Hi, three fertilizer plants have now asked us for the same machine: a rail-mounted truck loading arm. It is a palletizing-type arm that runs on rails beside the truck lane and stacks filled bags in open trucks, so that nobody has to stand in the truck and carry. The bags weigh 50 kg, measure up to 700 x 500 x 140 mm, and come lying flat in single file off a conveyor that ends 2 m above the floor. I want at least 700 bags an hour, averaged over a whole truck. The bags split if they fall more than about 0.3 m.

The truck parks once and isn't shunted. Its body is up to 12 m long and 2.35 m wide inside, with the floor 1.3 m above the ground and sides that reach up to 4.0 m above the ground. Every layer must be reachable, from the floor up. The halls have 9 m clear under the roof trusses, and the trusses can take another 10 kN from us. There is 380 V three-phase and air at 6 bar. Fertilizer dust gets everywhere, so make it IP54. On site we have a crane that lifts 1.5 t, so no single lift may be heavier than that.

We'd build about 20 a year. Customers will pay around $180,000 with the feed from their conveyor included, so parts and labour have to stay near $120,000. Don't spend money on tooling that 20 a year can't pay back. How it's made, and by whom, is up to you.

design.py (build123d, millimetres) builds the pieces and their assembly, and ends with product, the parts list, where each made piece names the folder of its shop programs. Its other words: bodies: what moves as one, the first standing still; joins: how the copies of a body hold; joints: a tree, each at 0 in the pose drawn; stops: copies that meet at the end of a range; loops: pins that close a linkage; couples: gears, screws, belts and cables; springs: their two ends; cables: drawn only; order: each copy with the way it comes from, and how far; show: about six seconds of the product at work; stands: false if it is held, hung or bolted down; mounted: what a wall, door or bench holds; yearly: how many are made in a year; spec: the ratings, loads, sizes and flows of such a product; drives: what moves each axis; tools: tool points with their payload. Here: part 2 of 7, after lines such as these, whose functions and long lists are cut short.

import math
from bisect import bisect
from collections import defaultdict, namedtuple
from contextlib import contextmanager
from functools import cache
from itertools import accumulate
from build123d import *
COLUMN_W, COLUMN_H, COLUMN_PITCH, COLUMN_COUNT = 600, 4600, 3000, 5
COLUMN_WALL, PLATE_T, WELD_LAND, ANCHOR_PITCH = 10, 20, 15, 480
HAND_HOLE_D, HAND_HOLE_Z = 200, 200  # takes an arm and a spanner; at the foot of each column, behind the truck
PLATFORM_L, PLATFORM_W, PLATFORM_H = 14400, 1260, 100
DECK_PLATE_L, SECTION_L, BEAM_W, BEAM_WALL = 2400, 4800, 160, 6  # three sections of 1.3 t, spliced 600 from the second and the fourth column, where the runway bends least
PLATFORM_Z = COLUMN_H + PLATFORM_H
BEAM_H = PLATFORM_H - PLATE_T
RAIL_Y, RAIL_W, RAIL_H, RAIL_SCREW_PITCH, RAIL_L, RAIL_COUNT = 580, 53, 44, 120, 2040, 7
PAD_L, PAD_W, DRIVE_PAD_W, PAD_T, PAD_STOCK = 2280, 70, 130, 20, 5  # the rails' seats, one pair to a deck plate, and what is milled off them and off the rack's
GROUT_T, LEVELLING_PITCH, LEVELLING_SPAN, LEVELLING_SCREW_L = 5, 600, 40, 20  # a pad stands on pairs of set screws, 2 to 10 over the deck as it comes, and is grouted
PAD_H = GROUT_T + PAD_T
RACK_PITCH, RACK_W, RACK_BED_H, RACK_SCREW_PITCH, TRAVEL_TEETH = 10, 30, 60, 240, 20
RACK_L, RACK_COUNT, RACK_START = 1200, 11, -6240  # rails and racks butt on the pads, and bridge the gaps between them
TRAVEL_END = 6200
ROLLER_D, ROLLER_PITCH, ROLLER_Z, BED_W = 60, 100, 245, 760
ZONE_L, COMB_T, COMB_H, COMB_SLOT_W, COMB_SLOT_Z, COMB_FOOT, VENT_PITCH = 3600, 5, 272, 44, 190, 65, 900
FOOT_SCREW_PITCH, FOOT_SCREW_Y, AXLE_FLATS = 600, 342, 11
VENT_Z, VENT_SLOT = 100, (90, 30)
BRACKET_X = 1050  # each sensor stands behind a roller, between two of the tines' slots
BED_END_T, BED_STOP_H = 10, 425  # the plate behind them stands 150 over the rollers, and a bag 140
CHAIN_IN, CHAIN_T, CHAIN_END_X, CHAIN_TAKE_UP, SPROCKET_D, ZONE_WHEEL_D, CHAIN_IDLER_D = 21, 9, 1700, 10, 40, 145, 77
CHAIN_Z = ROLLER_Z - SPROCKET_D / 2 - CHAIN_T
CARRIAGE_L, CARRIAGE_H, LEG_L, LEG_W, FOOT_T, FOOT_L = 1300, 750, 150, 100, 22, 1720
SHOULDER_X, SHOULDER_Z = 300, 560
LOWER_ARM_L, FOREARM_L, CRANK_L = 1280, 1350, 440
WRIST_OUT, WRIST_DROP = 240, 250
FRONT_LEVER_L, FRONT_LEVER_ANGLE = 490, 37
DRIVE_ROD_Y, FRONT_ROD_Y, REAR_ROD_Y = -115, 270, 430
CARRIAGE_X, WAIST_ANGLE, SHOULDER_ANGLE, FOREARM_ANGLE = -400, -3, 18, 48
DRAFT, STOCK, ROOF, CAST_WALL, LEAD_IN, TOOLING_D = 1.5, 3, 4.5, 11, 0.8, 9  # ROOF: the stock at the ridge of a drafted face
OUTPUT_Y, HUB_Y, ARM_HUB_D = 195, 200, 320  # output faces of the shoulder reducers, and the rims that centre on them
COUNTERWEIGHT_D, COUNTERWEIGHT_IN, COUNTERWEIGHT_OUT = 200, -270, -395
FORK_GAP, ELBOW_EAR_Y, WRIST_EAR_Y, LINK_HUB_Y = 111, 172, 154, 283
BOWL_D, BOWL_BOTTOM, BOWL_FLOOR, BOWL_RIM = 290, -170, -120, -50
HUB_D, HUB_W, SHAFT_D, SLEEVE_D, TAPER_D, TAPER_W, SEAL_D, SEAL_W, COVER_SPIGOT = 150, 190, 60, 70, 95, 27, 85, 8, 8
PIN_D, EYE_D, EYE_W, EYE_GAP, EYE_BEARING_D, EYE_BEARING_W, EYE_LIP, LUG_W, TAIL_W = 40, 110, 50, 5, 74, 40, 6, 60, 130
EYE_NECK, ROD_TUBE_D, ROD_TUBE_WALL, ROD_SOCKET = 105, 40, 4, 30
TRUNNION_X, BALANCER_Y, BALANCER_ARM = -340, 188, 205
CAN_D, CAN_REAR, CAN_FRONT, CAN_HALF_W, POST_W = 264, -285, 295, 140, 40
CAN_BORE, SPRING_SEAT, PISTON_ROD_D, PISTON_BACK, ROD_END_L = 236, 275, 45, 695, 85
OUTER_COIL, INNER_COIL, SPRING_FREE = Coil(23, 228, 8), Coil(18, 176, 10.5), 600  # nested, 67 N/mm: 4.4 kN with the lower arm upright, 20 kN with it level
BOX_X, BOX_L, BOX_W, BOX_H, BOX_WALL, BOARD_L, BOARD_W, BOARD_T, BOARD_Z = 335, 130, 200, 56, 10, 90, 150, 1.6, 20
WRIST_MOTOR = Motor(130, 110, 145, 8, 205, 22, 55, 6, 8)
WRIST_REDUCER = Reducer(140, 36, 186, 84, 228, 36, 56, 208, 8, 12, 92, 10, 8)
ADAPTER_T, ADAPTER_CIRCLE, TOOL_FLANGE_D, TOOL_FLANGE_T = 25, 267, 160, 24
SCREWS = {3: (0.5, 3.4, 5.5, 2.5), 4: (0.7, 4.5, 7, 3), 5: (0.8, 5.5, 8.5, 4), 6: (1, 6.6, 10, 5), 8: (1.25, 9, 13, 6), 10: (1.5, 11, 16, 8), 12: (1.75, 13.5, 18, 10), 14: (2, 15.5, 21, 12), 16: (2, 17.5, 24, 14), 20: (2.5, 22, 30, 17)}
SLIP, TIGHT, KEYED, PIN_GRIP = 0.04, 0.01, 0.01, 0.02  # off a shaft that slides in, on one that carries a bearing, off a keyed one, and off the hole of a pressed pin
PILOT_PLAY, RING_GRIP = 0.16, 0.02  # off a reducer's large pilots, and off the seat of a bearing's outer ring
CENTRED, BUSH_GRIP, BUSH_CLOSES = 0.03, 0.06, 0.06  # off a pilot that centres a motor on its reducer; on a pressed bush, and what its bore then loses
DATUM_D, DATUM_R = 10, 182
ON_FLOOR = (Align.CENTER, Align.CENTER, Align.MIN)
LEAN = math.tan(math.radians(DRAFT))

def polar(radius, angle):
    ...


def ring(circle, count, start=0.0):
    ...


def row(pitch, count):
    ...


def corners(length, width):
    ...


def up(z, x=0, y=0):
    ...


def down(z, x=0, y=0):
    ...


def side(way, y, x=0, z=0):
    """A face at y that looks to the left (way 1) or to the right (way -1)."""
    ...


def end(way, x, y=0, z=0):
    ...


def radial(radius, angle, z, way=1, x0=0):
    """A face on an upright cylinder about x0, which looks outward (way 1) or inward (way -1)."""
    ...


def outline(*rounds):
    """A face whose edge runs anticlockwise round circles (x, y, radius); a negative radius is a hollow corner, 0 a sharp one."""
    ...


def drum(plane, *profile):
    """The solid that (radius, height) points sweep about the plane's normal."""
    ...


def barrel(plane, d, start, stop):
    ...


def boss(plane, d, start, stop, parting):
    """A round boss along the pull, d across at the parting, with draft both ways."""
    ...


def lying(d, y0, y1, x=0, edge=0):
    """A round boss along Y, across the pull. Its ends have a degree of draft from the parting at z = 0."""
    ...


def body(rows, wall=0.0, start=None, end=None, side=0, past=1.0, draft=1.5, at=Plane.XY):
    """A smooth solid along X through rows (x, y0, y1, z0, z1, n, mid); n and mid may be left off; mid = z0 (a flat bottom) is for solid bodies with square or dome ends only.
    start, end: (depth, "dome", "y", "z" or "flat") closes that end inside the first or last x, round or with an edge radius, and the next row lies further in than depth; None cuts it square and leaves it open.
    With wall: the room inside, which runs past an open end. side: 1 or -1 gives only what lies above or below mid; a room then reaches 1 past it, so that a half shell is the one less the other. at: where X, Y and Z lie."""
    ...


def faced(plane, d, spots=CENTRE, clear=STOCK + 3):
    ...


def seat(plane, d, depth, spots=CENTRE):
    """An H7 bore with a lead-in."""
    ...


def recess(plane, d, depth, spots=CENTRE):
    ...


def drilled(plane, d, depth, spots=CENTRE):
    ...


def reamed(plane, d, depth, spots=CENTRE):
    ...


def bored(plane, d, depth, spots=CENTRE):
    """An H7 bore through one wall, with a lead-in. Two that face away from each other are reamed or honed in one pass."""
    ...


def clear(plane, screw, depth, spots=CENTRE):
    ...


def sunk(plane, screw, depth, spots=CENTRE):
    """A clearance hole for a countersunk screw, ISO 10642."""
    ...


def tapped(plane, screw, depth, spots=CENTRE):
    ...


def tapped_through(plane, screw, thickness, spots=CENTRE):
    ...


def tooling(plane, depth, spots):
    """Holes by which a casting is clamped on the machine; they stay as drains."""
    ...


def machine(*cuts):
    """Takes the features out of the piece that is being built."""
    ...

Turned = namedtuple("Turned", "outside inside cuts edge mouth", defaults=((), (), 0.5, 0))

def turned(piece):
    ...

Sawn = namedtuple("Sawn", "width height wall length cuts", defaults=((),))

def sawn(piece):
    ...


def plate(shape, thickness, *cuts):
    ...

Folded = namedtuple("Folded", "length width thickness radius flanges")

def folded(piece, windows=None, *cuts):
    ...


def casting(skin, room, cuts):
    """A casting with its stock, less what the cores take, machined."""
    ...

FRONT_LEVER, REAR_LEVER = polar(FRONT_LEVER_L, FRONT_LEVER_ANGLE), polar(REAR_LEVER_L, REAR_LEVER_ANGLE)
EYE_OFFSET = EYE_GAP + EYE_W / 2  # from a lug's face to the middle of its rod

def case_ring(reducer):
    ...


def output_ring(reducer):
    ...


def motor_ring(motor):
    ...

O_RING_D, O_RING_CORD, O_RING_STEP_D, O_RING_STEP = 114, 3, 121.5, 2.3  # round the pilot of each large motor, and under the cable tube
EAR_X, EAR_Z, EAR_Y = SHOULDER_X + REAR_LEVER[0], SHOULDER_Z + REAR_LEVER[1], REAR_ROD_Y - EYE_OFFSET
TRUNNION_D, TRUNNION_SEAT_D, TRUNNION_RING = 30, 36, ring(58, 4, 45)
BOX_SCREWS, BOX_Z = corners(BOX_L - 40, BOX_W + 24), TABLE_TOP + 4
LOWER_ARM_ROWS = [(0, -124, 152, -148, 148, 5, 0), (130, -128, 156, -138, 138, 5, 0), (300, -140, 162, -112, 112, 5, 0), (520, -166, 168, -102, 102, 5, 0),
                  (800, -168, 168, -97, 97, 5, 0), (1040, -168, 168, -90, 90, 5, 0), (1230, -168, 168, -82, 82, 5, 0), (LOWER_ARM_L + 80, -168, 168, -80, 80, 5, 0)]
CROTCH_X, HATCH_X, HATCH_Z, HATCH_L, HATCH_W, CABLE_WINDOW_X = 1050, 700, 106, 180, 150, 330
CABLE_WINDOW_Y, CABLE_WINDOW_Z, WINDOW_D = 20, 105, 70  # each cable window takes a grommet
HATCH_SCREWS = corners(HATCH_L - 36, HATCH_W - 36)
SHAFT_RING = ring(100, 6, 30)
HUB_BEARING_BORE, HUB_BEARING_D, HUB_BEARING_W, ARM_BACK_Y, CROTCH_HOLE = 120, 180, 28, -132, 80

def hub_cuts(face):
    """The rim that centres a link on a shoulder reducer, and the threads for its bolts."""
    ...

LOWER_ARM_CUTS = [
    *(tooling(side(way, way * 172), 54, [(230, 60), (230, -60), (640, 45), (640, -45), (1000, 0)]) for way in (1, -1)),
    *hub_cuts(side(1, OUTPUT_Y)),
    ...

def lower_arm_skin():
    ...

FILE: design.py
@cache
def lower_arm_room():
    """The hollow, with its core prints at the hub, the cable window, the hatch and the crotch."""
    rows = [(x, y0, y1, z0 + 5, z1, n, mid) for x, y0, y1, z0, z1, n, mid in LOWER_ARM_ROWS[:5]] + [(CROTCH_X - 8, -168, 168, -86, 90, 5, 0)]
    hub = barrel(side(1, 0), ARM_HUB_D - 28, -115, 144)
    with BuildPart() as room:
        add(body(rows, CAST_WALL, end=(50, "flat"), past=0))
        add([hub.fillet(8, hub.edges().filter_by(GeomType.CIRCLE)), barrel(end(1, CROTCH_X), CROTCH_HOLE, -40, 40)])
        add(drum(side(1, ARM_BACK_Y), (0, 0), (HUB_BEARING_D / 2 + 24, 0), (HUB_BEARING_D / 2 + 12, 35), (0, 35)), mode=Mode.SUBTRACT)
        add(barrel(side(-1, 0), HUB_BEARING_D - 10, 90, 165))
        add(drum(side(1, 0), (0, 140), (74, 140), (56, 176), (0, 176)))
        add([boss(up(0, CABLE_WINDOW_X, CABLE_WINDOW_Y), WINDOW_D + 2 * LEAN * CABLE_WINDOW_Z, 60, 145, 0), boss(up(0, HATCH_X), 104, 60, 135, 0)])
        add([boss(up(0, HATCH_X + x, y), 26, 78, 110, 110) for x, y in HATCH_SCREWS], mode=Mode.SUBTRACT)
    return room.part


@cache
def make_lower_arm():
    return casting(lower_arm_skin(), lower_arm_room(), LOWER_ARM_CUTS)


@cache
def make_arm_hatch():
    with BuildSketch() as shape:
        RectangleRounded(HATCH_L - 6, HATCH_W - 6, 15)
        with Locations(*HATCH_SCREWS):
            Circle(SCREWS[6][1] / 2, mode=Mode.SUBTRACT)
    return plate(shape.sketch, 3)


CRANK_ROWS = [(-CRANK_L, -296, -166, -46, 46, 4, 0), (-380, -296, -180, -44, 44, 4, 0), (-300, -264, -176, -54, 54, 4, 0), (-220, -218, -154, -76, 76, 4, 0), (-150, -197, -143, -98, 98, 5, 0), (-60, -194, -143, -112, 112, 5, 0)]
CRANK_FACE_Y, CRANK_BACK_Y = DRIVE_ROD_Y - EYE_OFFSET, -139
CRANK_GRIP = CRANK_FACE_Y - COUNTERWEIGHT_OUT
JOURNAL_PILOT, JOURNAL_SINK, JOURNAL_COLLAR, JOURNAL_RING = 100, 8, ARM_BACK_Y + 1 - CRANK_BACK_Y, ring(72, 6)
JOURNAL_L = JOURNAL_SINK + JOURNAL_COLLAR + HUB_BEARING_W
HUB_STUB = Turned([(JOURNAL_PILOT - SLIP, JOURNAL_SINK - 0.5), (134, JOURNAL_COLLAR), (HUB_BEARING_BORE + 2 * TIGHT, HUB_BEARING_W)], [(40, JOURNAL_L - 0.5)], [clear(up(JOURNAL_L - 0.5), 12, JOURNAL_L + 1, JOURNAL_RING)], 1)
JOURNAL_THREADS = tapped(side(1, CRANK_BACK_Y - JOURNAL_SINK), 12, 22, JOURNAL_RING)
CRANK_CUTS = [
    tooling(side(1, -143), 124, [(-300, 0), (-245, 38), (-245, -38), (-170, 55), (-170, -55)]),
    faced(side(1, CRANK_BACK_Y), 152),
    seat(side(1, CRANK_BACK_Y), JOURNAL_PILOT, JOURNAL_SINK),
    JOURNAL_THREADS,
    faced(side(-1, -HUB_Y, -DATUM_R), 24, clear=14),
    reamed(side(-1, -HUB_Y, -DATUM_R), DATUM_D, 16),
    *hub_cuts(side(-1, -OUTPUT_Y)),
    faced(side(1, CRANK_FACE_Y, -CRANK_L), 126),
    faced(side(-1, COUNTERWEIGHT_OUT, -CRANK_L), 76),
    reamed(side(-1, COUNTERWEIGHT_OUT, -CRANK_L), PIN_D, CRANK_GRIP + 2),
]


@cache
def crank_skin():
    with BuildPart() as skin:
        add(body(CRANK_ROWS))
        add([lying(278, -HUB_Y - ROOF, CRANK_BACK_Y), lying(142, CRANK_BACK_Y - 10, CRANK_BACK_Y + ROOF)])
        add(lying(116, COUNTERWEIGHT_IN - 20, CRANK_FACE_Y + ROOF, -CRANK_L))
        add(lying(COUNTERWEIGHT_D, COUNTERWEIGHT_OUT + 3, COUNTERWEIGHT_IN, -CRANK_L, 24))
        add(lying(70, COUNTERWEIGHT_OUT - ROOF, COUNTERWEIGHT_IN - 20, -CRANK_L))
    return skin.part


def crank_cores():
    """The hole for the pin, which widens in the counterweight, and a pocket in the inner side."""
    out, r = COUNTERWEIGHT_OUT, PIN_D / 2 - 3
    hole = drum(side(1, 0, -CRANK_L), (0, out - 45), (r, out - 45), (r, out + 32), (48, out + 46), (48, out + 84), (r, out + 104), (r, CRANK_FACE_Y + 45), (0, CRANK_FACE_Y + 45))
    return [hole, Solid.extrude(side(1, -232) * outline((-352, 0, 20), (-290, 0, 20)), (0, 120, 0))]


@cache
def make_crank():
    return casting(crank_skin(), crank_cores(), CRANK_CUTS)


@cache
def make_hub_stub():
    return turned(HUB_STUB)


# ================================================================ Forearm, rods and link

# These links part in their middle plane. Rows: x along the link, low and high edge, the two sides, fullness, parting
FOREARM_ROWS = [(-CRANK_L, -42, 44, -42, 42, 3, 0), (-340, 6, 112, -50, 50, 3, 0), (-220, 48, 182, -70, 70, 3.5, 0), (-100, 30, 228, -88, 88, 4, 0), (20, 10, 246, -93, 93, 4, 0), (160, 28, 238, -93, 93, 4, 0),
                (280, 34, 218, -92, 92, 4, 0), (700, -12, 152, -85, 85, 4, 0), (1180, -52, 80, -74, 74, 4, 0), (FOREARM_L, -58, 60, -72, 72, 4, 0)]
ELBOW_LUG_ROWS = [(-30, -70, 70, -86, 86, 5, 0), (40, -88, 88, -86, 86, 5, 0), (110, -125, 125, -82, 82, 5, 0), (150, -135, 135, -70, 70, 4, 0)]
COLLAR_ROWS = [(268, 31, 223, -95, 95, 4, 0), (292, 30, 220, -94, 94, 4, 0)]
CABLE_IN, CABLE_OUT = down(37, 215), up(81, 1130)  # in the middle of the wall
TOP_EYE, TOP_EYE_D = up(228, 150), 56
FOREARM_WINDOWS = [(TOP_EYE.offset(-23), TOP_EYE_D), (CABLE_IN.offset(-33), WINDOW_D), (down(30, 700), 50), (CABLE_OUT.offset(-26), WINDOW_D)]  # top eye, cable in, drain, cable out
TAIL_FACE_Y = DRIVE_ROD_Y + EYE_OFFSET
HUB_RING, HUB_SEAT_L = ring(118, 6), 47


def hub_nipple(x, y, parting, way=(0, 0, -1)):
    """The thread for the nipple that greases a hub between its bearings."""
    radius = HUB_D / 2 + 2.3 - LEAN * abs(y - parting)
    return tapped(Plane(Vector(x, y, 0) + Vector(way) * radius, (0, 1, 0), way), 8, radius - TAPER_D / 2 + 1)


FOREARM_NIPPLES = [hub_nipple(0, 0, 0), hub_nipple(FOREARM_L, 0, 0, (1, 0, 0))]


def pivot_hub_cuts(x, y):
    """Two bearing seats in line, and the threads for the two seal covers."""
    faces = [side(way, y + way * HUB_W / 2, x) for way in (1, -1)]
    return [*(faced(face, HUB_D + 6) for face in faces), *(bored(face, TAPER_D - RING_GRIP, HUB_SEAT_L) for face in faces), *(tapped(face, 6, 15, HUB_RING) for face in faces)]


def pivot_hub(x, y, parting):
    return boss(side(1, 0, x), HUB_D + 4, y - HUB_W / 2 - STOCK, y + HUB_W / 2 + STOCK, parting)


def pivot_room(x, y):
    """The cored bore of a hub, relieved between the bearings, with its prints."""
    r, half = TAPER_D / 2, HUB_W / 2
    profile = [(0, half + 35), (r - 6, half + 35), (r - 3, half), (r - 2.5, half - HUB_SEAT_L + 7), (r + 2, half - HUB_SEAT_L + 2)]
    return drum(side(1, y, x), *((radius, -z) for radius, z in profile), *profile[::-1])


FOREARM_CUTS = [
    *(tooling(side(way, way * 96), 40, [(130, -way * 140), (700, -way * 70), (1200, -way * 12)]) for way in (1, -1)),
    *pivot_hub_cuts(0, 0),
    *pivot_hub_cuts(FOREARM_L, 0),
    *FOREARM_NIPPLES,
    faced(side(-1, TAIL_FACE_Y, -CRANK_L), 112),
    faced(side(1, TAIL_FACE_Y + TAIL_W, -CRANK_L), 112),
    reamed(side(1, TAIL_FACE_Y + TAIL_W, -CRANK_L), PIN_D, TAIL_W + 2),
]


@cache
def forearm_skin():
    with BuildPart() as skin:
        add(body(FOREARM_ROWS, at=Plane.XZ))
        add(body(ELBOW_LUG_ROWS, at=Plane((0, 0, 0), (0, 0, 1), (0, -1, 0))))
        add([pivot_hub(0, 0, 0), pivot_hub(FOREARM_L, 0, 0), boss(side(1, 0, -CRANK_L), 106, TAIL_FACE_Y - STOCK, TAIL_FACE_Y + TAIL_W + STOCK, 0)])
        add(body(COLLAR_ROWS, start=(5, "flat"), end=(5, "flat"), at=Plane.XZ))
    return skin.part


@cache
def forearm_room():
    """The hollow from the tail to the wrist, with a core print at each window."""
    rows = [*FOREARM_ROWS[:-1], (FOREARM_L - 85, -55, 70, -73, 73, 4, 0)]
    with BuildPart() as room:
        add(body(rows, CAST_WALL, end=(40, "dome"), at=Plane.XZ))
        add([barrel(side(1, 0), HUB_D + 4, -100, 100), barrel(side(1, 0, -CRANK_L), 260, -100, 100)], mode=Mode.SUBTRACT)
        add([barrel(plane, d, -10, 70) for plane, d in FOREARM_WINDOWS])
    return room.part


def forearm_cores():
    return [forearm_room(), pivot_room(0, 0), pivot_room(FOREARM_L, 0), boss(side(1, 0, -CRANK_L), PIN_D - 4, TAIL_FACE_Y - 35, TAIL_FACE_Y + TAIL_W + 35, 0)]


@cache
def make_forearm():
    return casting(forearm_skin(), forearm_cores(), FOREARM_CUTS)


DRIVE_ROD_ROWS = [(0, -36, 36, -22, 22, 4, 0), (150, -10, 62, -22, 22, 4, 0), (400, 38, 116, -22, 22, 4, 0), (650, 66, 148, -22, 22, 4, 0), (860, 68, 150, -22, 22, 4, 0), (1080, 30, 108, -22, 22, 4, 0), (LOWER_ARM_L, -36, 36, -22, 22, 4, 0)]
CAP_RING, EYE_HOLE = ring(93, 4, 45), 62


def eye_cuts(face):
    """The seat of a rod end's bearing, and the threads for its cap."""
    return [seat(face, EYE_BEARING_D - RING_GRIP, EYE_W - EYE_LIP), tapped(face, 6, 16, CAP_RING)]


DRIVE_ROD_EYES = [side(1, EYE_W / 2), side(-1, -EYE_W / 2, LOWER_ARM_L)]
DRIVE_ROD_CUTS = [
    tooling(side(-1, -24), 48, [(150, 26), (650, 107), (1080, 69)]),
    *(faced(side(way, way * EYE_W / 2, x), EYE_D + 10) for way in (1, -1) for x in (0, LOWER_ARM_L)),
    *(cut for face in DRIVE_ROD_EYES for cut in eye_cuts(face)),
]


@cache
def drive_rod_skin():
    """A bowed I-beam between two eyes."""
    with BuildPart() as skin:
        add(body(DRIVE_ROD_ROWS, at=Plane.XZ))
        for way in (1, -1):
            flute = [(x, low + 16, high - 16, way * 26 - 15, way * 26 + 15, 3, way * 26) for x, low, high, *_ in [(90, -21, 51), *DRIVE_ROD_ROWS[1:-1], (1190, -4, 70)]]
            add(body(flute, start=(25, "dome"), end=(25, "dome"), at=Plane.XZ), mode=Mode.SUBTRACT)
        add([boss(side(1, 0, x), EYE_D + 3, -EYE_W / 2 - STOCK, EYE_W / 2 + STOCK, 0) for x in (0, LOWER_ARM_L)])
        for x in (0, LOWER_ARM_L):
            add(drum(side(1, 0, x), (0, -30), (32, -30), (31, 0), (32, 30), (0, 30)), mode=Mode.SUBTRACT)
    return skin.part


@cache
def make_drive_rod():
    return casting(drive_rod_skin(), None, DRIVE_ROD_CUTS)


ROD_EYE_CUTS = [*eye_cuts(up(EYE_W)), recess(end(1, EYE_NECK, 0, EYE_W / 2), ROD_TUBE_D + 0.1, ROD_SOCKET)]


@cache
def make_rod_eye():
    with BuildSketch() as shape:
        add(outline((0, 0, EYE_D / 2), (75, -58, -30), (EYE_NECK - 4, -24, 4), (EYE_NECK - 4, 24, 4), (75, 58, -30)))
        Circle(EYE_HOLE / 2, mode=Mode.SUBTRACT)
    return plate(shape.sketch, EYE_W, *ROD_EYE_CUTS)


def rod_tube_length(centres):
    return centres - 2 * (EYE_NECK - ROD_SOCKET)


def round_tube(d, wall, length):
    with BuildPart() as tube:
        with BuildSketch(Plane.YZ):
            Circle(d / 2)
            Circle(d / 2 - wall, mode=Mode.SUBTRACT)
        extrude(amount=length)
    return tube.part


@cache
def make_rear_rod():
    return round_tube(ROD_TUBE_D, ROD_TUBE_WALL, rod_tube_length(LOWER_ARM_L))


@cache
def make_front_rod():
    return round_tube(ROD_TUBE_D, ROD_TUBE_WALL, rod_tube_length(FOREARM_L))


LINK_PARTING, LINK_TILT, LINK_FRONT_Y = 348, 13.7, FRONT_ROD_Y + EYE_OFFSET
LINK_ROWS = [(-315, 160, 228, -11, 11, 5, 0), (-200, 78, 204, -14, 14, 5, 0), (-80, -28, 176, -17, 17, 6, 0), (0, -62, 170, -18, 18, 6, 0), (90, -28, 176, -17, 17, 6, 0), (270, 68, 204, -14, 14, 5, 0), (450, 160, 228, -10, 10, 5, 0)]
LINK_LUGS = [(FRONT_LEVER, LINK_FRONT_Y), (REAR_LEVER, EAR_Y - LUG_W)]
LINK_NIPPLE = hub_nipple(0, LINK_HUB_Y, LINK_PARTING)

LINK_CUTS = [
    tooling(side(-1, LINK_PARTING - 20), 40, [(-230, 105), (-60, 125), (110, 70), (290, 232)]),
    *pivot_hub_cuts(0, LINK_HUB_Y),
    LINK_NIPPLE,
    *(faced(side(way, y + LUG_W * (way > 0), *at), 92) for at, y in LINK_LUGS for way in (1, -1)),
    reamed(side(1, LINK_FRONT_Y + LUG_W, *FRONT_LEVER), PIN_D, LUG_W + 2),
    reamed(side(-1, EAR_Y - LUG_W, *REAR_LEVER), PIN_D, LUG_W + 2),
]


def slanted(y, angle, x=0, z=0):
    """The middle plane of a flat casting, its X raised by the angle."""
    run, rise = polar(1, angle)
    return Plane((x, y, z), (run, 0, rise), (0, -1, 0))


@cache
def link_skin():
    """The triangular link on the elbow, between the two levelling rods."""
    with BuildPart() as skin:
        add(body(LINK_ROWS, at=slanted(LINK_PARTING, LINK_TILT)))
        add(pivot_hub(0, LINK_HUB_Y, LINK_PARTING))
        add([boss(side(1, 0, *at), 86, y - STOCK, y + LUG_W + STOCK, LINK_PARTING) for at, y in LINK_LUGS])
    return skin.part


@cache
def make_link():
    return casting(link_skin(), pivot_room(0, LINK_HUB_Y), LINK_CUTS)


# ================================================================ Wrist

WRIST_ROWS = [(-78, -76, 76, -150, 150, 6, 0), (30, -92, 74, -150, 150, 6, 0), (130, -156, 28, -148, 148, 6, 0), (WRIST_OUT, -164, -30, -140, 140, 5, 0)]
LEVER_FOOT, LEVER_FOOT_SCREWS = (WRIST_OUT, -110), [(-20, 0), (20, 0)]
WRIST_SEAT, WRIST_PILOT = seat(down(BOWL_BOTTOM, WRIST_OUT), WRIST_REDUCER.case, 30), seat(up(BOWL_FLOOR - O_RING_STEP, WRIST_OUT), WRIST_MOTOR.pilot, 21)
WRIST_NIPPLES = tapped_through(up(BOWL_FLOOR, WRIST_OUT), 8, 20, ring(158, 2))  # grease in and out
WRIST_CLAMP_ANGLE, WRIST_CLAMP_Z = -55, -100
WRIST_CLAMP_THREAD = tapped(radial(BOWL_D / 2, WRIST_CLAMP_ANGLE, WRIST_CLAMP_Z, x0=WRIST_OUT), 6, 14)
WRIST_CUTS = [
    *(tooling(side(way, way * 152), 44, [(100, way * 15), (105, way * 55), (125, way * 90)]) for way in (1, -1)),
    tooling(up(BOWL_FLOOR + 4), 56, [(118, y) for y in row(62, 4)]),
    tooling(up(BOWL_RIM + 2, WRIST_OUT), 120, [polar(127, angle) for angle in (-35, 35)]),
    faced(down(BOWL_BOTTOM, WRIST_OUT), WRIST_REDUCER.flange + 16),
    WRIST_SEAT,
    faced(up(BOWL_FLOOR, WRIST_OUT), 176),
    recess(up(BOWL_FLOOR, WRIST_OUT), WRIST_MOTOR.pilot + 7.5, O_RING_STEP),
    WRIST_PILOT,
    WRIST_NIPPLES,
    WRIST_CLAMP_THREAD,
    reamed(radial(BOWL_D / 2, 0, -120, x0=WRIST_OUT), DATUM_D, 12),
    *(faced(side(way, way * WRIST_EAR_Y), HUB_D - 10) for way in (1, -1)),
    faced(side(1, WRIST_EAR_Y, *LEVER_FOOT), 90),
    *(bored(side(way, way * WRIST_EAR_Y), SLEEVE_D, WRIST_EAR_Y - FORK_GAP + 2) for way in (1, -1)),
    *(tapped(side(way, way * WRIST_EAR_Y), 8, 18, SHAFT_RING) for way in (1, -1)),
    tapped(side(1, WRIST_EAR_Y, *LEVER_FOOT), 12, 22, LEVER_FOOT_SCREWS),
    tapped(down(BOWL_BOTTOM, WRIST_OUT), WRIST_REDUCER.case_screw, 18, case_ring(WRIST_REDUCER)),
    tapped(up(BOWL_FLOOR, WRIST_OUT), WRIST_MOTOR.screw, 15, motor_ring(WRIST_MOTOR)),
]


@cache
def wrist_skin():
    """A bowl for the flange's drive, with two ears that reach back to the forearm."""
    r = BOWL_D / 2
    with BuildPart() as skin:
        with BuildSketch(up(0, WRIST_OUT).rotated((90, 0, 0)).shift_origin((WRIST_OUT, 0, 0))) as section:
            Polygon((0, BOWL_BOTTOM - STOCK), (r - 26, BOWL_BOTTOM - STOCK), (r - 26, BOWL_BOTTOM + 2), (r, BOWL_BOTTOM + 30), (r, BOWL_RIM - 12), (r - 12, BOWL_RIM), (0, BOWL_RIM), align=None)
            fillet([v for v in section.vertices() if v.X == r], 12)
        revolve(axis=Axis((WRIST_OUT, 0, 0), (0, 0, 1)))
        add(body(WRIST_ROWS, start=(76, "z"), at=Plane.XZ))
        add([boss(side(1, 0), HUB_D - 12, -WRIST_EAR_Y - STOCK, WRIST_EAR_Y + STOCK, 0), boss(side(1, 0, *LEVER_FOOT), 86, 100, WRIST_EAR_Y + STOCK, 0)])
    return skin.part


@cache
def wrist_room():
    """The gap between the ears and the cup round the motor, with core prints above, behind and below."""
    gap = outline((-130, -150, 0), (40, -150, 0), (75, BOWL_FLOOR - 17, 20), (140, BOWL_FLOOR + STOCK, 0), (WRIST_OUT, BOWL_FLOOR + STOCK, 0), (WRIST_OUT, 110, 0), (-130, 110, 0))
    with BuildPart() as room:
        extrude(Plane.XZ * gap, amount=FORK_GAP, both=True)
        add(barrel(up(0, WRIST_OUT), 2 * FORK_GAP + 10, BOWL_FLOOR + STOCK, 110))
        seat_r, pilot_r, under = WRIST_REDUCER.case / 2 - STOCK, WRIST_MOTOR.pilot / 2 - STOCK, BOWL_BOTTOM - STOCK
        add(drum(up(0, WRIST_OUT), (0, under - 30), (125, under - 30), (125, under), (seat_r, under), (seat_r, BOWL_BOTTOM + 30 - STOCK), (pilot_r, BOWL_BOTTOM + 30 - STOCK), (pilot_r, 0), (0, 0)))
    return room.part


@cache
def make_wrist_housing():
    return casting(wrist_skin(), wrist_room(), WRIST_CUTS)


LEVER_T, LEVER_TOP_Y = 34, FRONT_ROD_Y - EYE_OFFSET
LEVER_PARTING = WRIST_EAR_Y + 17
LEVER_FEET = [((0, 0), 128), (LEVER_FOOT, 84)]
LEVER_GRIP = LEVER_TOP_Y - WRIST_EAR_Y
WRIST_LEVER_CUTS = [
    tooling(side(-1, WRIST_EAR_Y), 36, [polar(130, FRONT_LEVER_ANGLE), polar(380, FRONT_LEVER_ANGLE)]),
    *(faced(side(-1, WRIST_EAR_Y, *at), d + 6) for at, d in [*LEVER_FEET, (FRONT_LEVER, 86)]),
    *(faced(side(1, WRIST_EAR_Y + LEVER_T, *at), d + 6) for at, d in LEVER_FEET),
    faced(side(1, LEVER_TOP_Y, *FRONT_LEVER), 92),
    bored(side(1, WRIST_EAR_Y + LEVER_T), SLEEVE_D, LEVER_T + 0.5),
    reamed(side(-1, WRIST_EAR_Y, *FRONT_LEVER), PIN_D, LEVER_GRIP + 2),
    clear(side(1, WRIST_EAR_Y + LEVER_T), 8, LEVER_T + 1, SHAFT_RING),
    clear(side(1, WRIST_EAR_Y + LEVER_T, *LEVER_FOOT), 12, LEVER_T + 1, LEVER_FOOT_SCREWS),
]


@cache
def wrist_lever_skin():
    """Two struts from the wrist up to the front levelling rod."""
    with BuildPart() as skin:
        for (x, z), wide in (((0, 0), 34), (LEVER_FOOT, 27)):
            run, rise = FRONT_LEVER[0] - x, FRONT_LEVER[1] - z
            length, thick = math.hypot(run, rise), 15 - 1.5 * (x > 0)
            rows = [(0, -wide, wide, -thick, thick, 3.5, 0), (length / 2, -22, 22, -thick, thick, 3.5, 0), (length, -26, 26, -thick, thick, 3.5, 0)]
            add(body(rows, at=slanted(LEVER_PARTING, math.degrees(math.atan2(rise, run)), x, z)))
        add([boss(side(1, 0, *at), d, WRIST_EAR_Y - STOCK, WRIST_EAR_Y + LEVER_T + STOCK, LEVER_PARTING) for at, d in LEVER_FEET])
        add(boss(side(1, 0, *FRONT_LEVER), 86, WRIST_EAR_Y - STOCK, LEVER_TOP_Y + STOCK, LEVER_PARTING))
    return skin.part


@cache
def make_wrist_lever():
    return casting(wrist_lever_skin(), None, WRIST_LEVER_CUTS)


# Tool face ISO 9409-1-125-6-M10: a pilot of 80 H7, a dowel of 10, and the standard's six M10 from 30 degrees on, with four more between them
TOOL_CIRCLE, TOOL_PILOT, TOOL_SCREW = 125, 80, 10
TOOL_RING, TOOL_DOWEL = [at for k, at in enumerate(ring(TOOL_CIRCLE, 12)) if k % 6], ring(TOOL_CIRCLE, 1)
TOOL_FLANGE = Turned([(TOOL_FLANGE_D, TOOL_FLANGE_T + 4)], [(TOOL_PILOT, 8), (0, TOOL_FLANGE_T - 8), (WRIST_REDUCER.output, 4)],
                     [tapped(down(0), TOOL_SCREW, 17, TOOL_RING), reamed(down(0), 10, 12, TOOL_DOWEL), tapped(up(TOOL_FLANGE_T), WRIST_REDUCER.output_screw, 15, output_ring(WRIST_REDUCER)),
                      reamed(radial(TOOL_FLANGE_D / 2, -90, TOOL_FLANGE_T / 2), DATUM_D, 8)])


@cache
def make_tool_flange():
    return turned(TOOL_FLANGE)


# ================================================================ Pivots

BEARING_OUT = HUB_W / 2 - COVER_SPIGOT  # from a hub's middle to the outer face of each bearing
SHAFT_FLANGE_T, COVER_FLANGE_T, CAP_PILOT_D, CAP_PILOT_L = 12, 12, 40, 8


def pivot_shaft(ear, last_hub):
    """The cones only rock on it: they slide on (h6), and the end screw clamps them. A pilot at its end centres the cap."""
    length = last_hub + 2 * BEARING_OUT - 2
    steps = [(122, SHAFT_FLANGE_T), (SLEEVE_D - SLIP, ear - BEARING_OUT), (SHAFT_D - TIGHT, length), (CAP_PILOT_D - SLIP, CAP_PILOT_L)]
    return Turned(steps, cuts=[clear(down(0), 8, SHAFT_FLANGE_T + 1, SHAFT_RING), tapped(up(sum(step[1] for step in steps)), 16, 34)], edge=1)


def end_cap(length):
    return Turned([(SLEEVE_D - SLIP, length)], [(CAP_PILOT_D, CAP_PILOT_L), (0, length - CAP_PILOT_L)], [clear(up(length), 16, length + 1)], 1)


def pivot_pin(grip):
    length = grip + EYE_GAP + EYE_LIP + EYE_BEARING_W - 2
    return Turned([(54, 8), (PIN_D, length)], cuts=[tapped(up(8 + length), 12, 28)], edge=1)


ELBOW_SHAFT, WRIST_SHAFT = pivot_shaft(ELBOW_EAR_Y, LINK_HUB_Y), pivot_shaft(WRIST_EAR_Y, 0)
ELBOW_CAP_L, WRIST_CAP_L = COVER_SPIGOT + COVER_FLANGE_T + 4, WRIST_EAR_Y + LEVER_T + 2 - BEARING_OUT
ELBOW_CAP, WRIST_CAP = end_cap(ELBOW_CAP_L), end_cap(WRIST_CAP_L)
ELBOW_SLEEVE = Turned([(SLEEVE_D - SLIP, LINK_HUB_Y - 2 * BEARING_OUT)], [(SHAFT_D + 0.06, LINK_HUB_Y - 2 * BEARING_OUT)], edge=1)
BEARING_SPACER_L = 2 * (BEARING_OUT - TAPER_W)  # ground to suit its hub, which sets the preload


def bearing_spacer(length):
    """Its collar lies in the hub's bore, and holds it up to the shaft as that comes in."""
    return Turned([(72, BEARING_SPACER_L - 6), (TAPER_D - 0.5, 5), (72, length - BEARING_SPACER_L + 1)], [(SHAFT_D + 0.4, length)], edge=0.8)


BEARING_SPACER = bearing_spacer(BEARING_SPACER_L)
SEAL_COVER = Turned([(TAPER_D - RING_GRIP - SLIP, COVER_SPIGOT), (138, COVER_FLANGE_T)], [(80, COVER_SPIGOT + COVER_FLANGE_T - SEAL_W), (SEAL_D, SEAL_W)], [sunk(up(COVER_SPIGOT + COVER_FLANGE_T), 6, COVER_FLANGE_T + 1, HUB_RING)])
ROD_PIN, TAIL_PIN, CRANK_PIN, WRIST_PIN = pivot_pin(LUG_W), pivot_pin(TAIL_W), pivot_pin(CRANK_GRIP), pivot_pin(LEVER_GRIP)
PIN_SPACER = Turned([(52, EYE_GAP + EYE_LIP)], [(PIN_D + 0.2, EYE_GAP + EYE_LIP)])
PIN_WASHER = Turned([(52, 9)], cuts=[sunk(up(9), 12, 10)])
CAP_SPIGOT = EYE_W - EYE_LIP - EYE_BEARING_W
EYE_CAP = Turned([(EYE_BEARING_D - RING_GRIP - SLIP, CAP_SPIGOT), (EYE_D - 2, 11)], [(62, 11), (0, CAP_SPIGOT)], [clear(up(CAP_SPIGOT + 11), 6, 12, CAP_RING)])


@cache
def make_elbow_shaft():
    return turned(ELBOW_SHAFT)


@cache
def make_wrist_shaft():
    return turned(WRIST_SHAFT)


@cache
def make_elbow_cap():
    return turned(ELBOW_CAP)


@cache
def make_wrist_cap():
    return turned(WRIST_CAP)


@cache
def make_elbow_sleeve():
    return turned(ELBOW_SLEEVE)


@cache
def make_bearing_spacer():
    return turned(BEARING_SPACER)


@cache
def make_seal_cover():
    return turned(SEAL_COVER)


@cache
def make_rod_pin():
    return turned(ROD_PIN)


@cache
def make_tail_pin():
    return turned(TAIL_PIN)


@cache
def make_crank_pin():
    return turned(CRANK_PIN)


@cache
def make_wrist_pin():
    return turned(WRIST_PIN)


@cache
def make_pin_spacer():
    return turned(PIN_SPACER)


@cache
def make_pin_washer():
    return turned(PIN_WASHER)


@cache
def make_eye_cap():
    return turned(EYE_CAP)


# ================================================================ Balancer: Z runs from the trunnions toward the lower arm

CAN_RING, SNOUT_TOP, SNOUT_BOTTOM, GUIDE_BUSH_D = ring(257, 8, 22.5), CAN_FRONT + 30, CAN_FRONT - 50, 50
CAN_FACES = [side(way, way * CAN_HALF_W) for way in (1, -1)]
CAN_CUTS = [
    tooling(up(CAN_FRONT + 4), CAN_FRONT - SPRING_SEAT + 6, ring(116, 4, 45)),  # breathers
    faced(down(CAN_REAR), 286),
    *(faced(face, 70) for face in CAN_FACES),
    *(bored(face, TRUNNION_SEAT_D, 26) for face in CAN_FACES),
    bored(up(SNOUT_TOP), GUIDE_BUSH_D, SNOUT_TOP - SNOUT_BOTTOM + 2),
    tapped(down(CAN_REAR), 8, 16, CAN_RING),
]


@cache
def balancer_can_skin():
    r = CAN_D / 2
    with BuildPart() as skin:
        with BuildSketch(Plane.XZ) as section:
            Polygon((0, CAN_REAR - STOCK), (r + 7, CAN_REAR - STOCK), (r + 7, CAN_REAR + 26), (r, CAN_REAR + 36), (r, CAN_FRONT - 12), (44, CAN_FRONT + 4), (40, SNOUT_TOP), (0, SNOUT_TOP), align=None)
            fillet([v for v in section.vertices() if (v.X, v.Y) == (r, CAN_FRONT - 12)], 14)
        revolve(axis=Axis.Z)
        add(boss(side(1, 0), 64 + 2 * LEAN * CAN_HALF_W, -CAN_HALF_W - STOCK, CAN_HALF_W + STOCK, 0))
    return skin.part


@cache
def balancer_can_room():
    """The spring's room, with a core print at each end."""
    return drum(Plane.XY, (0, CAN_REAR - 60), (CAN_D / 2 + 12, CAN_REAR - 60), (CAN_D / 2 + 12, CAN_REAR - STOCK), (CAN_BORE / 2, CAN_REAR - STOCK), (CAN_BORE / 2, SPRING_SEAT - 2),
                (CAN_BORE / 2 - 2, SPRING_SEAT), (44, SPRING_SEAT), (40, SNOUT_BOTTOM), (22, SNOUT_BOTTOM), (22, SNOUT_TOP), (44, SNOUT_TOP), (44, SNOUT_TOP + 40), (0, SNOUT_TOP + 40))


@cache
def make_balancer_can():
    return casting(balancer_can_skin(), balancer_can_room(), CAN_CUTS)


PISTON_T, ROD_THREAD_D, ROD_THREAD_L, ROD_THREAD_PITCH, ROD_NUT_T = 20, 35, 32, 1.5, 8
PISTON_ROD_L = PISTON_BACK - ROD_END_L - ROD_NUT_T - 4
# Two M12 x 80 screws, run in through the cap, take the springs off the rod and the trunnion pins; in service short ones plug their threads.
# The piston's screw is reached through the hole in the middle, and the rod is wound into its rod end by two flats
CAP_FLANGE_T, CAP_DOME_H, CAP_END_T, KEY_HOLE_D, ROD_FLATS, ROD_FLATS_L = 14, 32, 18, 24, 36, 12
CAP_H = CAP_FLANGE_T + CAP_DOME_H
UNLOADING_THREADS = tapped_through(up(CAP_H), 12, CAP_END_T, ring(110, 2))
BALANCER_CAP = Turned([(CAN_D + 12, CAP_FLANGE_T), (190, CAP_DOME_H)], [(160, CAP_H - CAP_END_T), (KEY_HOLE_D, CAP_END_T)], [clear(up(CAP_FLANGE_T), 8, CAP_FLANGE_T + 1, CAN_RING), UNLOADING_THREADS], 3)
PISTON = Turned([(CAN_BORE - 8, PISTON_T), (INNER_COIL.outer - 2 * INNER_COIL.wire - 4, 10)], [(22, PISTON_T), (PISTON_ROD_D, 10)], edge=1)
CHROME = 0.02
PISTON_ROD = Turned([(PISTON_ROD_D - BUSH_CLOSES - 2 * CHROME - SLIP, PISTON_ROD_L), (ROD_THREAD_D, ROD_THREAD_L + ROD_NUT_T + 4)], cuts=[tapped(down(0), 20, 36)], edge=1.2)
TRUNNION_PIN = Turned([(76, 10), (TRUNNION_SEAT_D - SLIP, POST_W + 2), (TRUNNION_D - BUSH_CLOSES - SLIP, 19)], cuts=[clear(down(0), 8, 11, TRUNNION_RING)], edge=0.8)


def balancer_pin(shoulder):
    back, high = polar(BALANCER_ARM, shoulder)
    return SHOULDER_X - back - TRUNNION_X, high


BALANCER_PIN = balancer_pin(SHOULDER_ANGLE)  # from the trunnions
BALANCER_L = math.hypot(*BALANCER_PIN)
SPRING_FITTED = SPRING_SEAT - (BALANCER_L - PISTON_BACK)


def coiled(coil):
    with BuildPart() as spring:
        with BuildSketch():
            Circle(coil.outer / 2)
            Circle(coil.outer / 2 - coil.wire, mode=Mode.SUBTRACT)
        extrude(amount=SPRING_FITTED)
    return spring.part


@cache
def make_balancer_spring():
    return coiled(OUTER_COIL)


@cache
def make_inner_spring():
    """Wound the other hand, so that the two can't mesh."""
    return coiled(INNER_COIL)


@cache
def make_balancer_cap():
    return turned(BALANCER_CAP)


@cache
def make_piston():
    return turned(PISTON)


@cache
def make_piston_rod():
    with BuildPart() as rod:
        add(turned(PISTON_ROD))
        with Locations(*((x, 0, PISTON_ROD_L - ROD_FLATS_L) for x in row(ROD_FLATS + PISTON_ROD_D, 2))):
            Box(PISTON_ROD_D, PISTON_ROD_D, ROD_FLATS_L, align=ON_FLOOR, mode=Mode.SUBTRACT)
    return rod.part


@cache
def make_trunnion_pin():
    return turned(TRUNNION_PIN)


# ================================================================ Signal box

BOX_FOOT_W, BOX_FOOT_T, BOX_FLOOR, BOX_CORNER, LID_T = BOX_W + 48, 8, 12, 9, 3
GASKET_T, GASKET_SQUEEZED = 1.5, 1.2
LID_SCREWS, BOARD_SCREWS = corners(BOX_L - BOX_WALL, BOX_W - 90) + [(0, y) for y in row(BOX_W - BOX_WALL, 2)], corners(BOARD_L - 10, BOARD_W - 10)
BOX_GLANDS, GLAND_Z = row(34, 5), 38
BOARD_SOCKETS, BOARD_SOCKET_H = [(-20, y) for y in row(29, 5)], 9  # one behind each gland
CELL_AT = (24, 18)  # the plus pin of the holder for an AA cell, which has two pegs
CELL_PEGS = [(CELL_AT[0] - 6, CELL_AT[1] + 2.75), (CELL_AT[0] + 6, CELL_AT[1] + 49.25)]
SIGNAL_BOX_CUTS = [
    clear(up(BOX_FOOT_T), 6, BOX_FOOT_T + 1, BOX_SCREWS),
    tapped(up(BOX_H), 4, 12, LID_SCREWS),
    tapped(up(BOX_FLOOR), 3, 7, BOARD_SCREWS),
    tapped_through(end(-1, -BOX_L / 2, 0, GLAND_Z), 16, BOX_WALL, [(y, 0) for y in BOX_GLANDS]),  # fine thread, 1.5
]


@cache
def make_signal_box():
    with BuildPart() as box:
        Box(BOX_L, BOX_FOOT_W, BOX_FOOT_T, align=ON_FLOOR)
        Box(BOX_L, BOX_W, BOX_H, align=ON_FLOOR)
        with BuildSketch(up(BOX_FLOOR)):
            RectangleRounded(BOX_L - 2 * BOX_WALL, BOX_W - 2 * BOX_WALL, BOX_CORNER)
        extrude(amount=BOX_H, mode=Mode.SUBTRACT)
        machine(*SIGNAL_BOX_CUTS)
    return box.part


@cache
def make_signal_lid():
    with BuildSketch() as shape:
        RectangleRounded(BOX_L, BOX_W, 3)
    return plate(shape.sketch, LID_T, clear(up(LID_T), 4, LID_T, LID_SCREWS))


@cache
def make_lid_gasket():
    with BuildSketch() as shape:
        RectangleRounded(BOX_L, BOX_W, 3)
        RectangleRounded(BOX_L - 2 * BOX_WALL, BOX_W - 2 * BOX_WALL, BOX_CORNER, mode=Mode.SUBTRACT)
    return plate(shape.sketch, GASKET_T, clear(up(GASKET_T), 4, GASKET_T, LID_SCREWS))


@cache
def make_signal_board():
    with BuildSketch() as shape:
        Rectangle(BOARD_L, BOARD_W)
    return plate(shape.sketch, BOARD_T, drilled(up(BOARD_T), 3.2, 2, BOARD_SCREWS), drilled(up(BOARD_T), 2.65, 2, CELL_PEGS))


# ================================================================ Stand and track

HAND_HOLE_FACE, HAND_HOLE_RING, COLUMN_HATCH_T = side(-1, -COLUMN_W / 2, HAND_HOLE_Z), ring(HAND_HOLE_D + 30, 4, 45), 3
HAND_HOLE, HAND_HOLE_THREADS = recess(HAND_HOLE_FACE, HAND_HOLE_D, COLUMN_WALL + 1), tapped_through(HAND_HOLE_FACE, 6, COLUMN_WALL, HAND_HOLE_RING)
COLUMN = Sawn(COLUMN_W, COLUMN_W, COLUMN_WALL, COLUMN_H - 2 * PLATE_T, [HAND_HOLE, HAND_HOLE_THREADS, drilled(side(-1, -COLUMN_W / 2, 22), 12, COLUMN_WALL + 1)])  # the last is a drain
# The cabinet's cables come out of the floor, and rise in the middle column to a port under the runway
PORT_D, PORT_Z = 200, PLATFORM_Z - 250
PORT = recess(down(-COLUMN_W / 2, PORT_Z - PLATE_T), PORT_D, COLUMN_WALL + 1)
RISER_COLUMN = COLUMN._replace(cuts=[*COLUMN.cuts, PORT])
# A section is screwed to a column's cap by two seat bars, which lie between the cross beams there
SEAT_Y, SEAT_SCREWS = COLUMN_W / 2 + 45, [(x, 0) for x in row(140, 2)]
SEAT_L = COLUMN_W - 2 * BEAM_W
SEAT_THREADS = tapped_through(down(-PLATE_T / 2, SEAT_L / 2), 16, PLATE_T, SEAT_SCREWS)
SEAT_BAR = Sawn(100, PLATE_T, 0, SEAT_L, [SEAT_THREADS])
COLUMN_CAP_CUTS = [clear(up(PLATE_T), 16, PLATE_T + 1, [(x, y) for x, _ in SEAT_SCREWS for y in (-SEAT_Y, SEAT_Y)])]
# A splice has four fish plates: two under the deck, and two under the side beams, against nut bars inside them. Each grips with 90 kN, twice what the carriage asks
FISH_L, FISH_W, DECK_FISH_Y, FISH_SCREWS = 400, 130, 270, [(x, y) for x in row(100, 4) for y in row(70, 2)]
FISH_THREADS = tapped_through(down(-PLATE_T / 2, FISH_L / 2), 16, PLATE_T, FISH_SCREWS)
FISH_PLATE, NUT_BAR = (Sawn(FISH_W, PLATE_T, 0, FISH_L, [cut]) for cut in (clear(FISH_THREADS.plane, 16, PLATE_T + 1, FISH_SCREWS), FISH_THREADS))


def half_splice(way):
    """The screws on one side of a splice, in a piece that ends there toward +X (way 1) or -X (way -1)."""
    return [(x, y) for x, y in FISH_SCREWS if x * way < 0]


SIDE_BEAM, MIDDLE_BEAM = (Sawn(BEAM_W, BEAM_H, BEAM_WALL, SECTION_L, [clear(down(-BEAM_H / 2, SECTION_L * (way > 0)), 16, BEAM_WALL + 1, half_splice(way)) for way in ways]) for ways in ((1,), (-1, 1)))
CROSS_BEAM = Sawn(BEAM_W, BEAM_H, BEAM_WALL, PLATFORM_W - 2 * BEAM_W)
PAD_HEAD_SINK, LEVELLING_SPOTS = 11, [(x, 0) for x in row(LEVELLING_PITCH, DECK_PLATE_L // LEVELLING_PITCH)]
LEVELLING_SCREWS = [(x, y) for x, _ in LEVELLING_SPOTS for y in row(LEVELLING_SPAN, 2)]


def screw_row(length, pitch):
    return [(x, 0) for x in row(pitch, round(length / pitch))]


def levelled_pad(width):
    """The rail lies along its +Y edge. Cuts: the rail's threads, those of the levelling screws, and between each two of these the hole and counterbore of a screw that pulls it down."""
    face = up((PAD_T - PAD_STOCK) / 2, PAD_L / 2, (width - PAD_W) / 2)
    return Sawn(width, PAD_T + PAD_STOCK, 0, PAD_L, [tapped_through(face, 14, PAD_T, screw_row(PAD_L, RAIL_SCREW_PITCH)), tapped_through(face, 10, PAD_T, LEVELLING_SCREWS),
                                                     clear(face, 10, PAD_T + 1, LEVELLING_SPOTS), recess(face, 18, PAD_HEAD_SINK, LEVELLING_SPOTS)])


RAIL_PAD, DRIVE_PAD = levelled_pad(PAD_W), levelled_pad(DRIVE_PAD_W)  # the wide one also carries the rack's bed, so that both seats are milled in one clamping
RACK_X = [RACK_START + RACK_L * (k + 0.5) for k in range(RACK_COUNT)]
RACK_DOWELS, RACK_DOWEL_D, RACK_DOWEL_L = [(x, 0) for x in row(RACK_L - 120, 2)], 8, 40
RACK_BAR_H, RACK_RELIEF = RACK_BED_H - PAD_H, (7, 5)  # the bed is cut back under the teeth, and clears the pinion by 2 and 5
RACK_SEAT = up(RACK_BAR_H / 2 - PAD_STOCK, PAD_L / 2)
RACK_THREADS = tapped(RACK_SEAT, 8, 18, screw_row(PAD_L, RACK_SCREW_PITCH))
BED_DOWELS = [(at, 0) for x in RACK_X for dx, _ in RACK_DOWELS if abs(at := x + dx - DECK_PLATE_L / 2) < PAD_L / 2]
RACK_BED = Sawn(RACK_W, RACK_BAR_H, 0, PAD_L, [RACK_THREADS, reamed(RACK_SEAT, RACK_DOWEL_D - PIN_GRIP, RACK_DOWEL_L / 2, BED_DOWELS)])
STOP_W, STOP_T, STOP_H, BUFFER_Z, BUFFER_L, STRIKER_T = 100, 50, 145, 113, 80, 10  # the two buffers take the carriage at full speed
STOP_SCREWS, STOP_X = corners(64, 26), TRAVEL_END + FOOT_L / 2 + STRIKER_T + BUFFER_L + STOP_T / 2
END_STOP = Sawn(STOP_W, STOP_T, 0, STOP_H, [clear(end(1, STOP_H), 12, STOP_H + 1, STOP_SCREWS), tapped(up(STOP_T / 2, BUFFER_Z), 12, 20)])
STOP_THREADS = tapped_through(up(PLATE_T), 12, PLATE_T, [(x + dx, y + dy) for x, y in corners(2 * STOP_X - PLATFORM_L + DECK_PLATE_L, 2 * RAIL_Y) for dy, dx in STOP_SCREWS])
COMB_SCREW_X = row(FOOT_SCREW_PITCH, DECK_PLATE_L // FOOT_SCREW_PITCH)
COMB_THREADS = tapped_through(up(PLATE_T), 10, PLATE_T, [(x, y) for x in COMB_SCREW_X for y in (-FOOT_SCREW_Y, FOOT_SCREW_Y)])
# The energy chain's lane, and the screws of its end brackets
TOW_T, TOW_LANE_Y, TOW_W, FIXED_END_X = 10, -485, 90, DECK_PLATE_L / 2 - 80
TOW_SCREWS = [(38, y) for y in row(42, 2)]
TROUGH_THREADS = tapped(up(PLATE_T, 0, TOW_LANE_Y), 6, 13, [(x, 0) for x in COMB_SCREW_X])
FIXED_END_THREADS = tapped(up(PLATE_T, FIXED_END_X, TOW_LANE_Y), 6, 13, TOW_SCREWS)
PAD_THREADS = tapped_through(up(PLATE_T), 10, PLATE_T, [(x, y) for x, _ in LEVELLING_SPOTS for y in (-RAIL_Y, RAIL_Y)])
DECK_FISH_THREADS = {way: tapped_through(down(0, way * DECK_PLATE_L / 2), 16, PLATE_T, [(x, y + dy) for x, y in half_splice(way) for dy in (-DECK_FISH_Y, DECK_FISH_Y)]) for way in (-1, 1)}
DECK_PLATE_CUTS = [COMB_THREADS, STOP_THREADS, TROUGH_THREADS, FIXED_END_THREADS, PAD_THREADS, *DECK_FISH_THREADS.values()]
# The connector box hangs under the fourth plate, lid down, and its cables rise through a slot between the roller bed and the trough
CONNECTOR_BOX, CONNECTOR_AT, CONNECTOR_SCREWS, DECK_SLOT, DECK_SLOT_Y = (500, 400, 160), (-300, -50), corners(540, 360), (500, 50, 10), -418

CONNECTOR_THREADS, DECK_EARTH = tapped_through(down(0, *CONNECTOR_AT), 8, PLATE_T, CONNECTOR_SCREWS), tapped(down(0, 100, -360), 6, 13)
SLOTTED_PLATE_CUTS = [COMB_THREADS, TROUGH_THREADS, PAD_THREADS, DECK_FISH_THREADS[1], CONNECTOR_THREADS, DECK_EARTH]


@cache
def make_column():
    return sawn(COLUMN)


@cache
def make_riser_column():
    return sawn(RISER_COLUMN)


@cache
def make_seat_bar():
    return sawn(SEAT_BAR)


@cache
def make_fish_plate():
    return sawn(FISH_PLATE)


@cache
def make_nut_bar():
    return sawn(NUT_BAR)


@cache
def make_side_beam():
    return sawn(SIDE_BEAM)


@cache
def make_middle_beam():
    return sawn(MIDDLE_BEAM)


@cache
def make_cross_beam():
    return sawn(CROSS_BEAM)


def seated(bar, shoulder_y):
    """A bar whose top is milled down from that y on; what lies before it stays as a shoulder."""
    with BuildPart() as part:
        add(sawn(bar))
        with Locations((0, shoulder_y, bar.height / 2)):
            Box(bar.length, bar.width, PAD_STOCK, align=(Align.MIN, Align.MIN, Align.MAX), mode=Mode.SUBTRACT)
    return part.part


@cache
def make_rail_pad():
    return seated(RAIL_PAD, -RAIL_W / 2)


@cache
def make_drive_pad():
    return seated(DRIVE_PAD, (DRIVE_PAD_W - PAD_W - RAIL_W) / 2)


@cache
def make_rack_bed():
    with BuildPart() as bed:
        add(seated(RACK_BED, -RACK_W / 2))
        with Locations((0, -RACK_W / 2, RACK_SEAT.origin.Z)):
            Box(PAD_L, *RACK_RELIEF, align=(Align.MIN, Align.MIN, Align.MAX), mode=Mode.SUBTRACT)
    return bed.part


@cache
def make_end_stop():
    return sawn(END_STOP)


@cache
def make_column_plate():
    """The foot of a column, welded on in the shop. It is plumbed on four M24 anchors and grouted; their nuts are reached through the hand hole."""
    with BuildSketch() as shape:
        RectangleRounded(COLUMN_W + 2 * WELD_LAND, COLUMN_W + 2 * WELD_LAND, 2 * COLUMN_WALL + WELD_LAND)
        Circle(PORT_D / 2, mode=Mode.SUBTRACT)
        with GridLocations(ANCHOR_PITCH, ANCHOR_PITCH, 2, 2):
            Circle(14, mode=Mode.SUBTRACT)
    return plate(shape.sketch, PLATE_T)


@cache
def make_column_cap():
    """Welded on in the shop; its screws stand outside the column."""
    with BuildSketch() as shape:
        RectangleRounded(COLUMN_W + 2 * WELD_LAND, 2 * SEAT_Y + 80, 2 * COLUMN_WALL + WELD_LAND)
    return plate(shape.sketch, PLATE_T, *COLUMN_CAP_CUTS)


@cache
def make_column_hatch():
    with BuildSketch() as shape:
        Circle(HAND_HOLE_D / 2 + 28)
    return plate(shape.sketch, COLUMN_HATCH_T, clear(up(COLUMN_HATCH_T), 6, COLUMN_HATCH_T, HAND_HOLE_RING))


@cache
def make_deck_plate():
    with BuildSketch() as shape:
        Rectangle(DECK_PLATE_L, PLATFORM_W)
    return plate(shape.sketch, PLATE_T, *DECK_PLATE_CUTS)


@cache
def make_slotted_deck_plate():
    with BuildSketch() as shape:
        Rectangle(DECK_PLATE_L, PLATFORM_W)
        with Locations((CONNECTOR_AT[0], DECK_SLOT_Y)):
            RectangleRounded(*DECK_SLOT, mode=Mode.SUBTRACT)
    return plate(shape.sketch, PLATE_T, *SLOTTED_PLATE_CUTS)


TOW_PLATE_CUTS = [tapped_through(up(TOW_T), 6, TOW_T, TOW_SCREWS), tapped_through(up(TOW_T), 6, TOW_T, [(68, 28)])]


@cache
def make_tow_plate():
    """Carries the moving end of the energy chain and an earth screw; the home switch senses its edge."""
    with BuildSketch() as shape:
        with Locations((25, 0)):
            Rectangle(110, TOW_W)
    return plate(shape.sketch, TOW_T, *TOW_PLATE_CUTS)


# ================================================================ Roller bed and feed conveyors

COMB_PLATE = Folded(ZONE_L, COMB_H, COMB_T, 6, (COMB_FOOT, 0))
ZONE_ROLLERS = row(ROLLER_PITCH, ZONE_L // ROLLER_PITCH)
ZONE_WHEEL_AT, CHAIN_IDLER_AT = (-CHAIN_END_X, CHAIN_Z - ZONE_WHEEL_D / 2), (CHAIN_END_X, CHAIN_Z - CHAIN_IDLER_D / 2)
BRACKET_SCREWS, ZONE_DRIVE_SCREWS = corners(90, 90), [(x - 175, y) for x, y in corners(90, 70)]
VENT_SLOT_X = [x + 90 + dx for x in row(VENT_PITCH, ZONE_L // VENT_PITCH) for dx in row(110, 3)]
GUIDE_L, GUIDE_H, GUIDE_SCREW_X = 3100, 26, (-1450, -450, 450, 1450)
GUIDE_FLOAT, GUIDE_WASHER_T = 3, 1.6  # the guide's screws lie on washers, in slots that give so much each way


@cache
def make_comb_plate():
    """A side of the roller bed: a tooth for each axle, and slots between them for the gripper's tines."""
    foot = -COMB_H / 2
    with BuildSketch() as windows:
        with Locations(*((x, foot + COMB_H) for x in row(ROLLER_PITCH, len(ZONE_ROLLERS) + 1))):
            SlotOverall(2 * (COMB_H - COMB_SLOT_Z), COMB_SLOT_W, rotation=90)
        with Locations(*((x, foot + ROLLER_Z) for x in ZONE_ROLLERS)):
            RegularPolygon(AXLE_FLATS / 2 + 0.15, 6, major_radius=False)
        for x in row(VENT_PITCH, ZONE_L // VENT_PITCH):
            with Locations((x + 300, foot + VENT_Z)):
                Circle(35)
        with Locations(*((x, foot + VENT_Z) for x in VENT_SLOT_X)):
            SlotOverall(*VENT_SLOT)
        with Locations((CHAIN_IDLER_AT[0], foot + CHAIN_IDLER_AT[1])):
            SlotCenterToCenter(2 * CHAIN_TAKE_UP, SCREWS[10][1])
        with Locations(*((x, foot + CHAIN_Z - GUIDE_H / 2) for x in GUIDE_SCREW_X)):
            SlotCenterToCenter(2 * GUIDE_FLOAT, SCREWS[8][1])
    screwed = [*((x + dx, VENT_Z + dy) for x in (-BRACKET_X, BRACKET_X) for dx, dy in BRACKET_SCREWS), *((ZONE_WHEEL_AT[0] - dx, ZONE_WHEEL_AT[1] + dy) for dx, dy in ZONE_DRIVE_SCREWS)]
    drive_holes = clear(up(COMB_T, 0, foot), 8, COMB_T, screwed)
    foot_holes = drilled(side(-1, foot, 0, BED_W / 2 + COMB_T - FOOT_SCREW_Y), 12, COMB_T, [(x, 0) for x in row(FOOT_SCREW_PITCH, ZONE_L // FOOT_SCREW_PITCH)])
    return folded(COMB_PLATE, windows.sketch, drive_holes, foot_holes)


def bed_closure(top):
    """A plate across the roller bed, which clears the feet of the comb plates."""
    half, foot = BED_W / 2, BED_W / 2 + COMB_T - COMB_FOOT - 5
    with BuildSketch() as shape:
        Polygon((-foot, 0), (foot, 0), (foot + 10, 15), (half, 15), (half, top), (-half, top), (-half, 15), (-foot - 10, 15), align=None)
    return plate(shape.sketch, BED_END_T)


@cache
def make_bed_end():
    """Closes the roller bed at the feed end, and carries the short belt."""
    return bed_closure(ROLLER_Z)
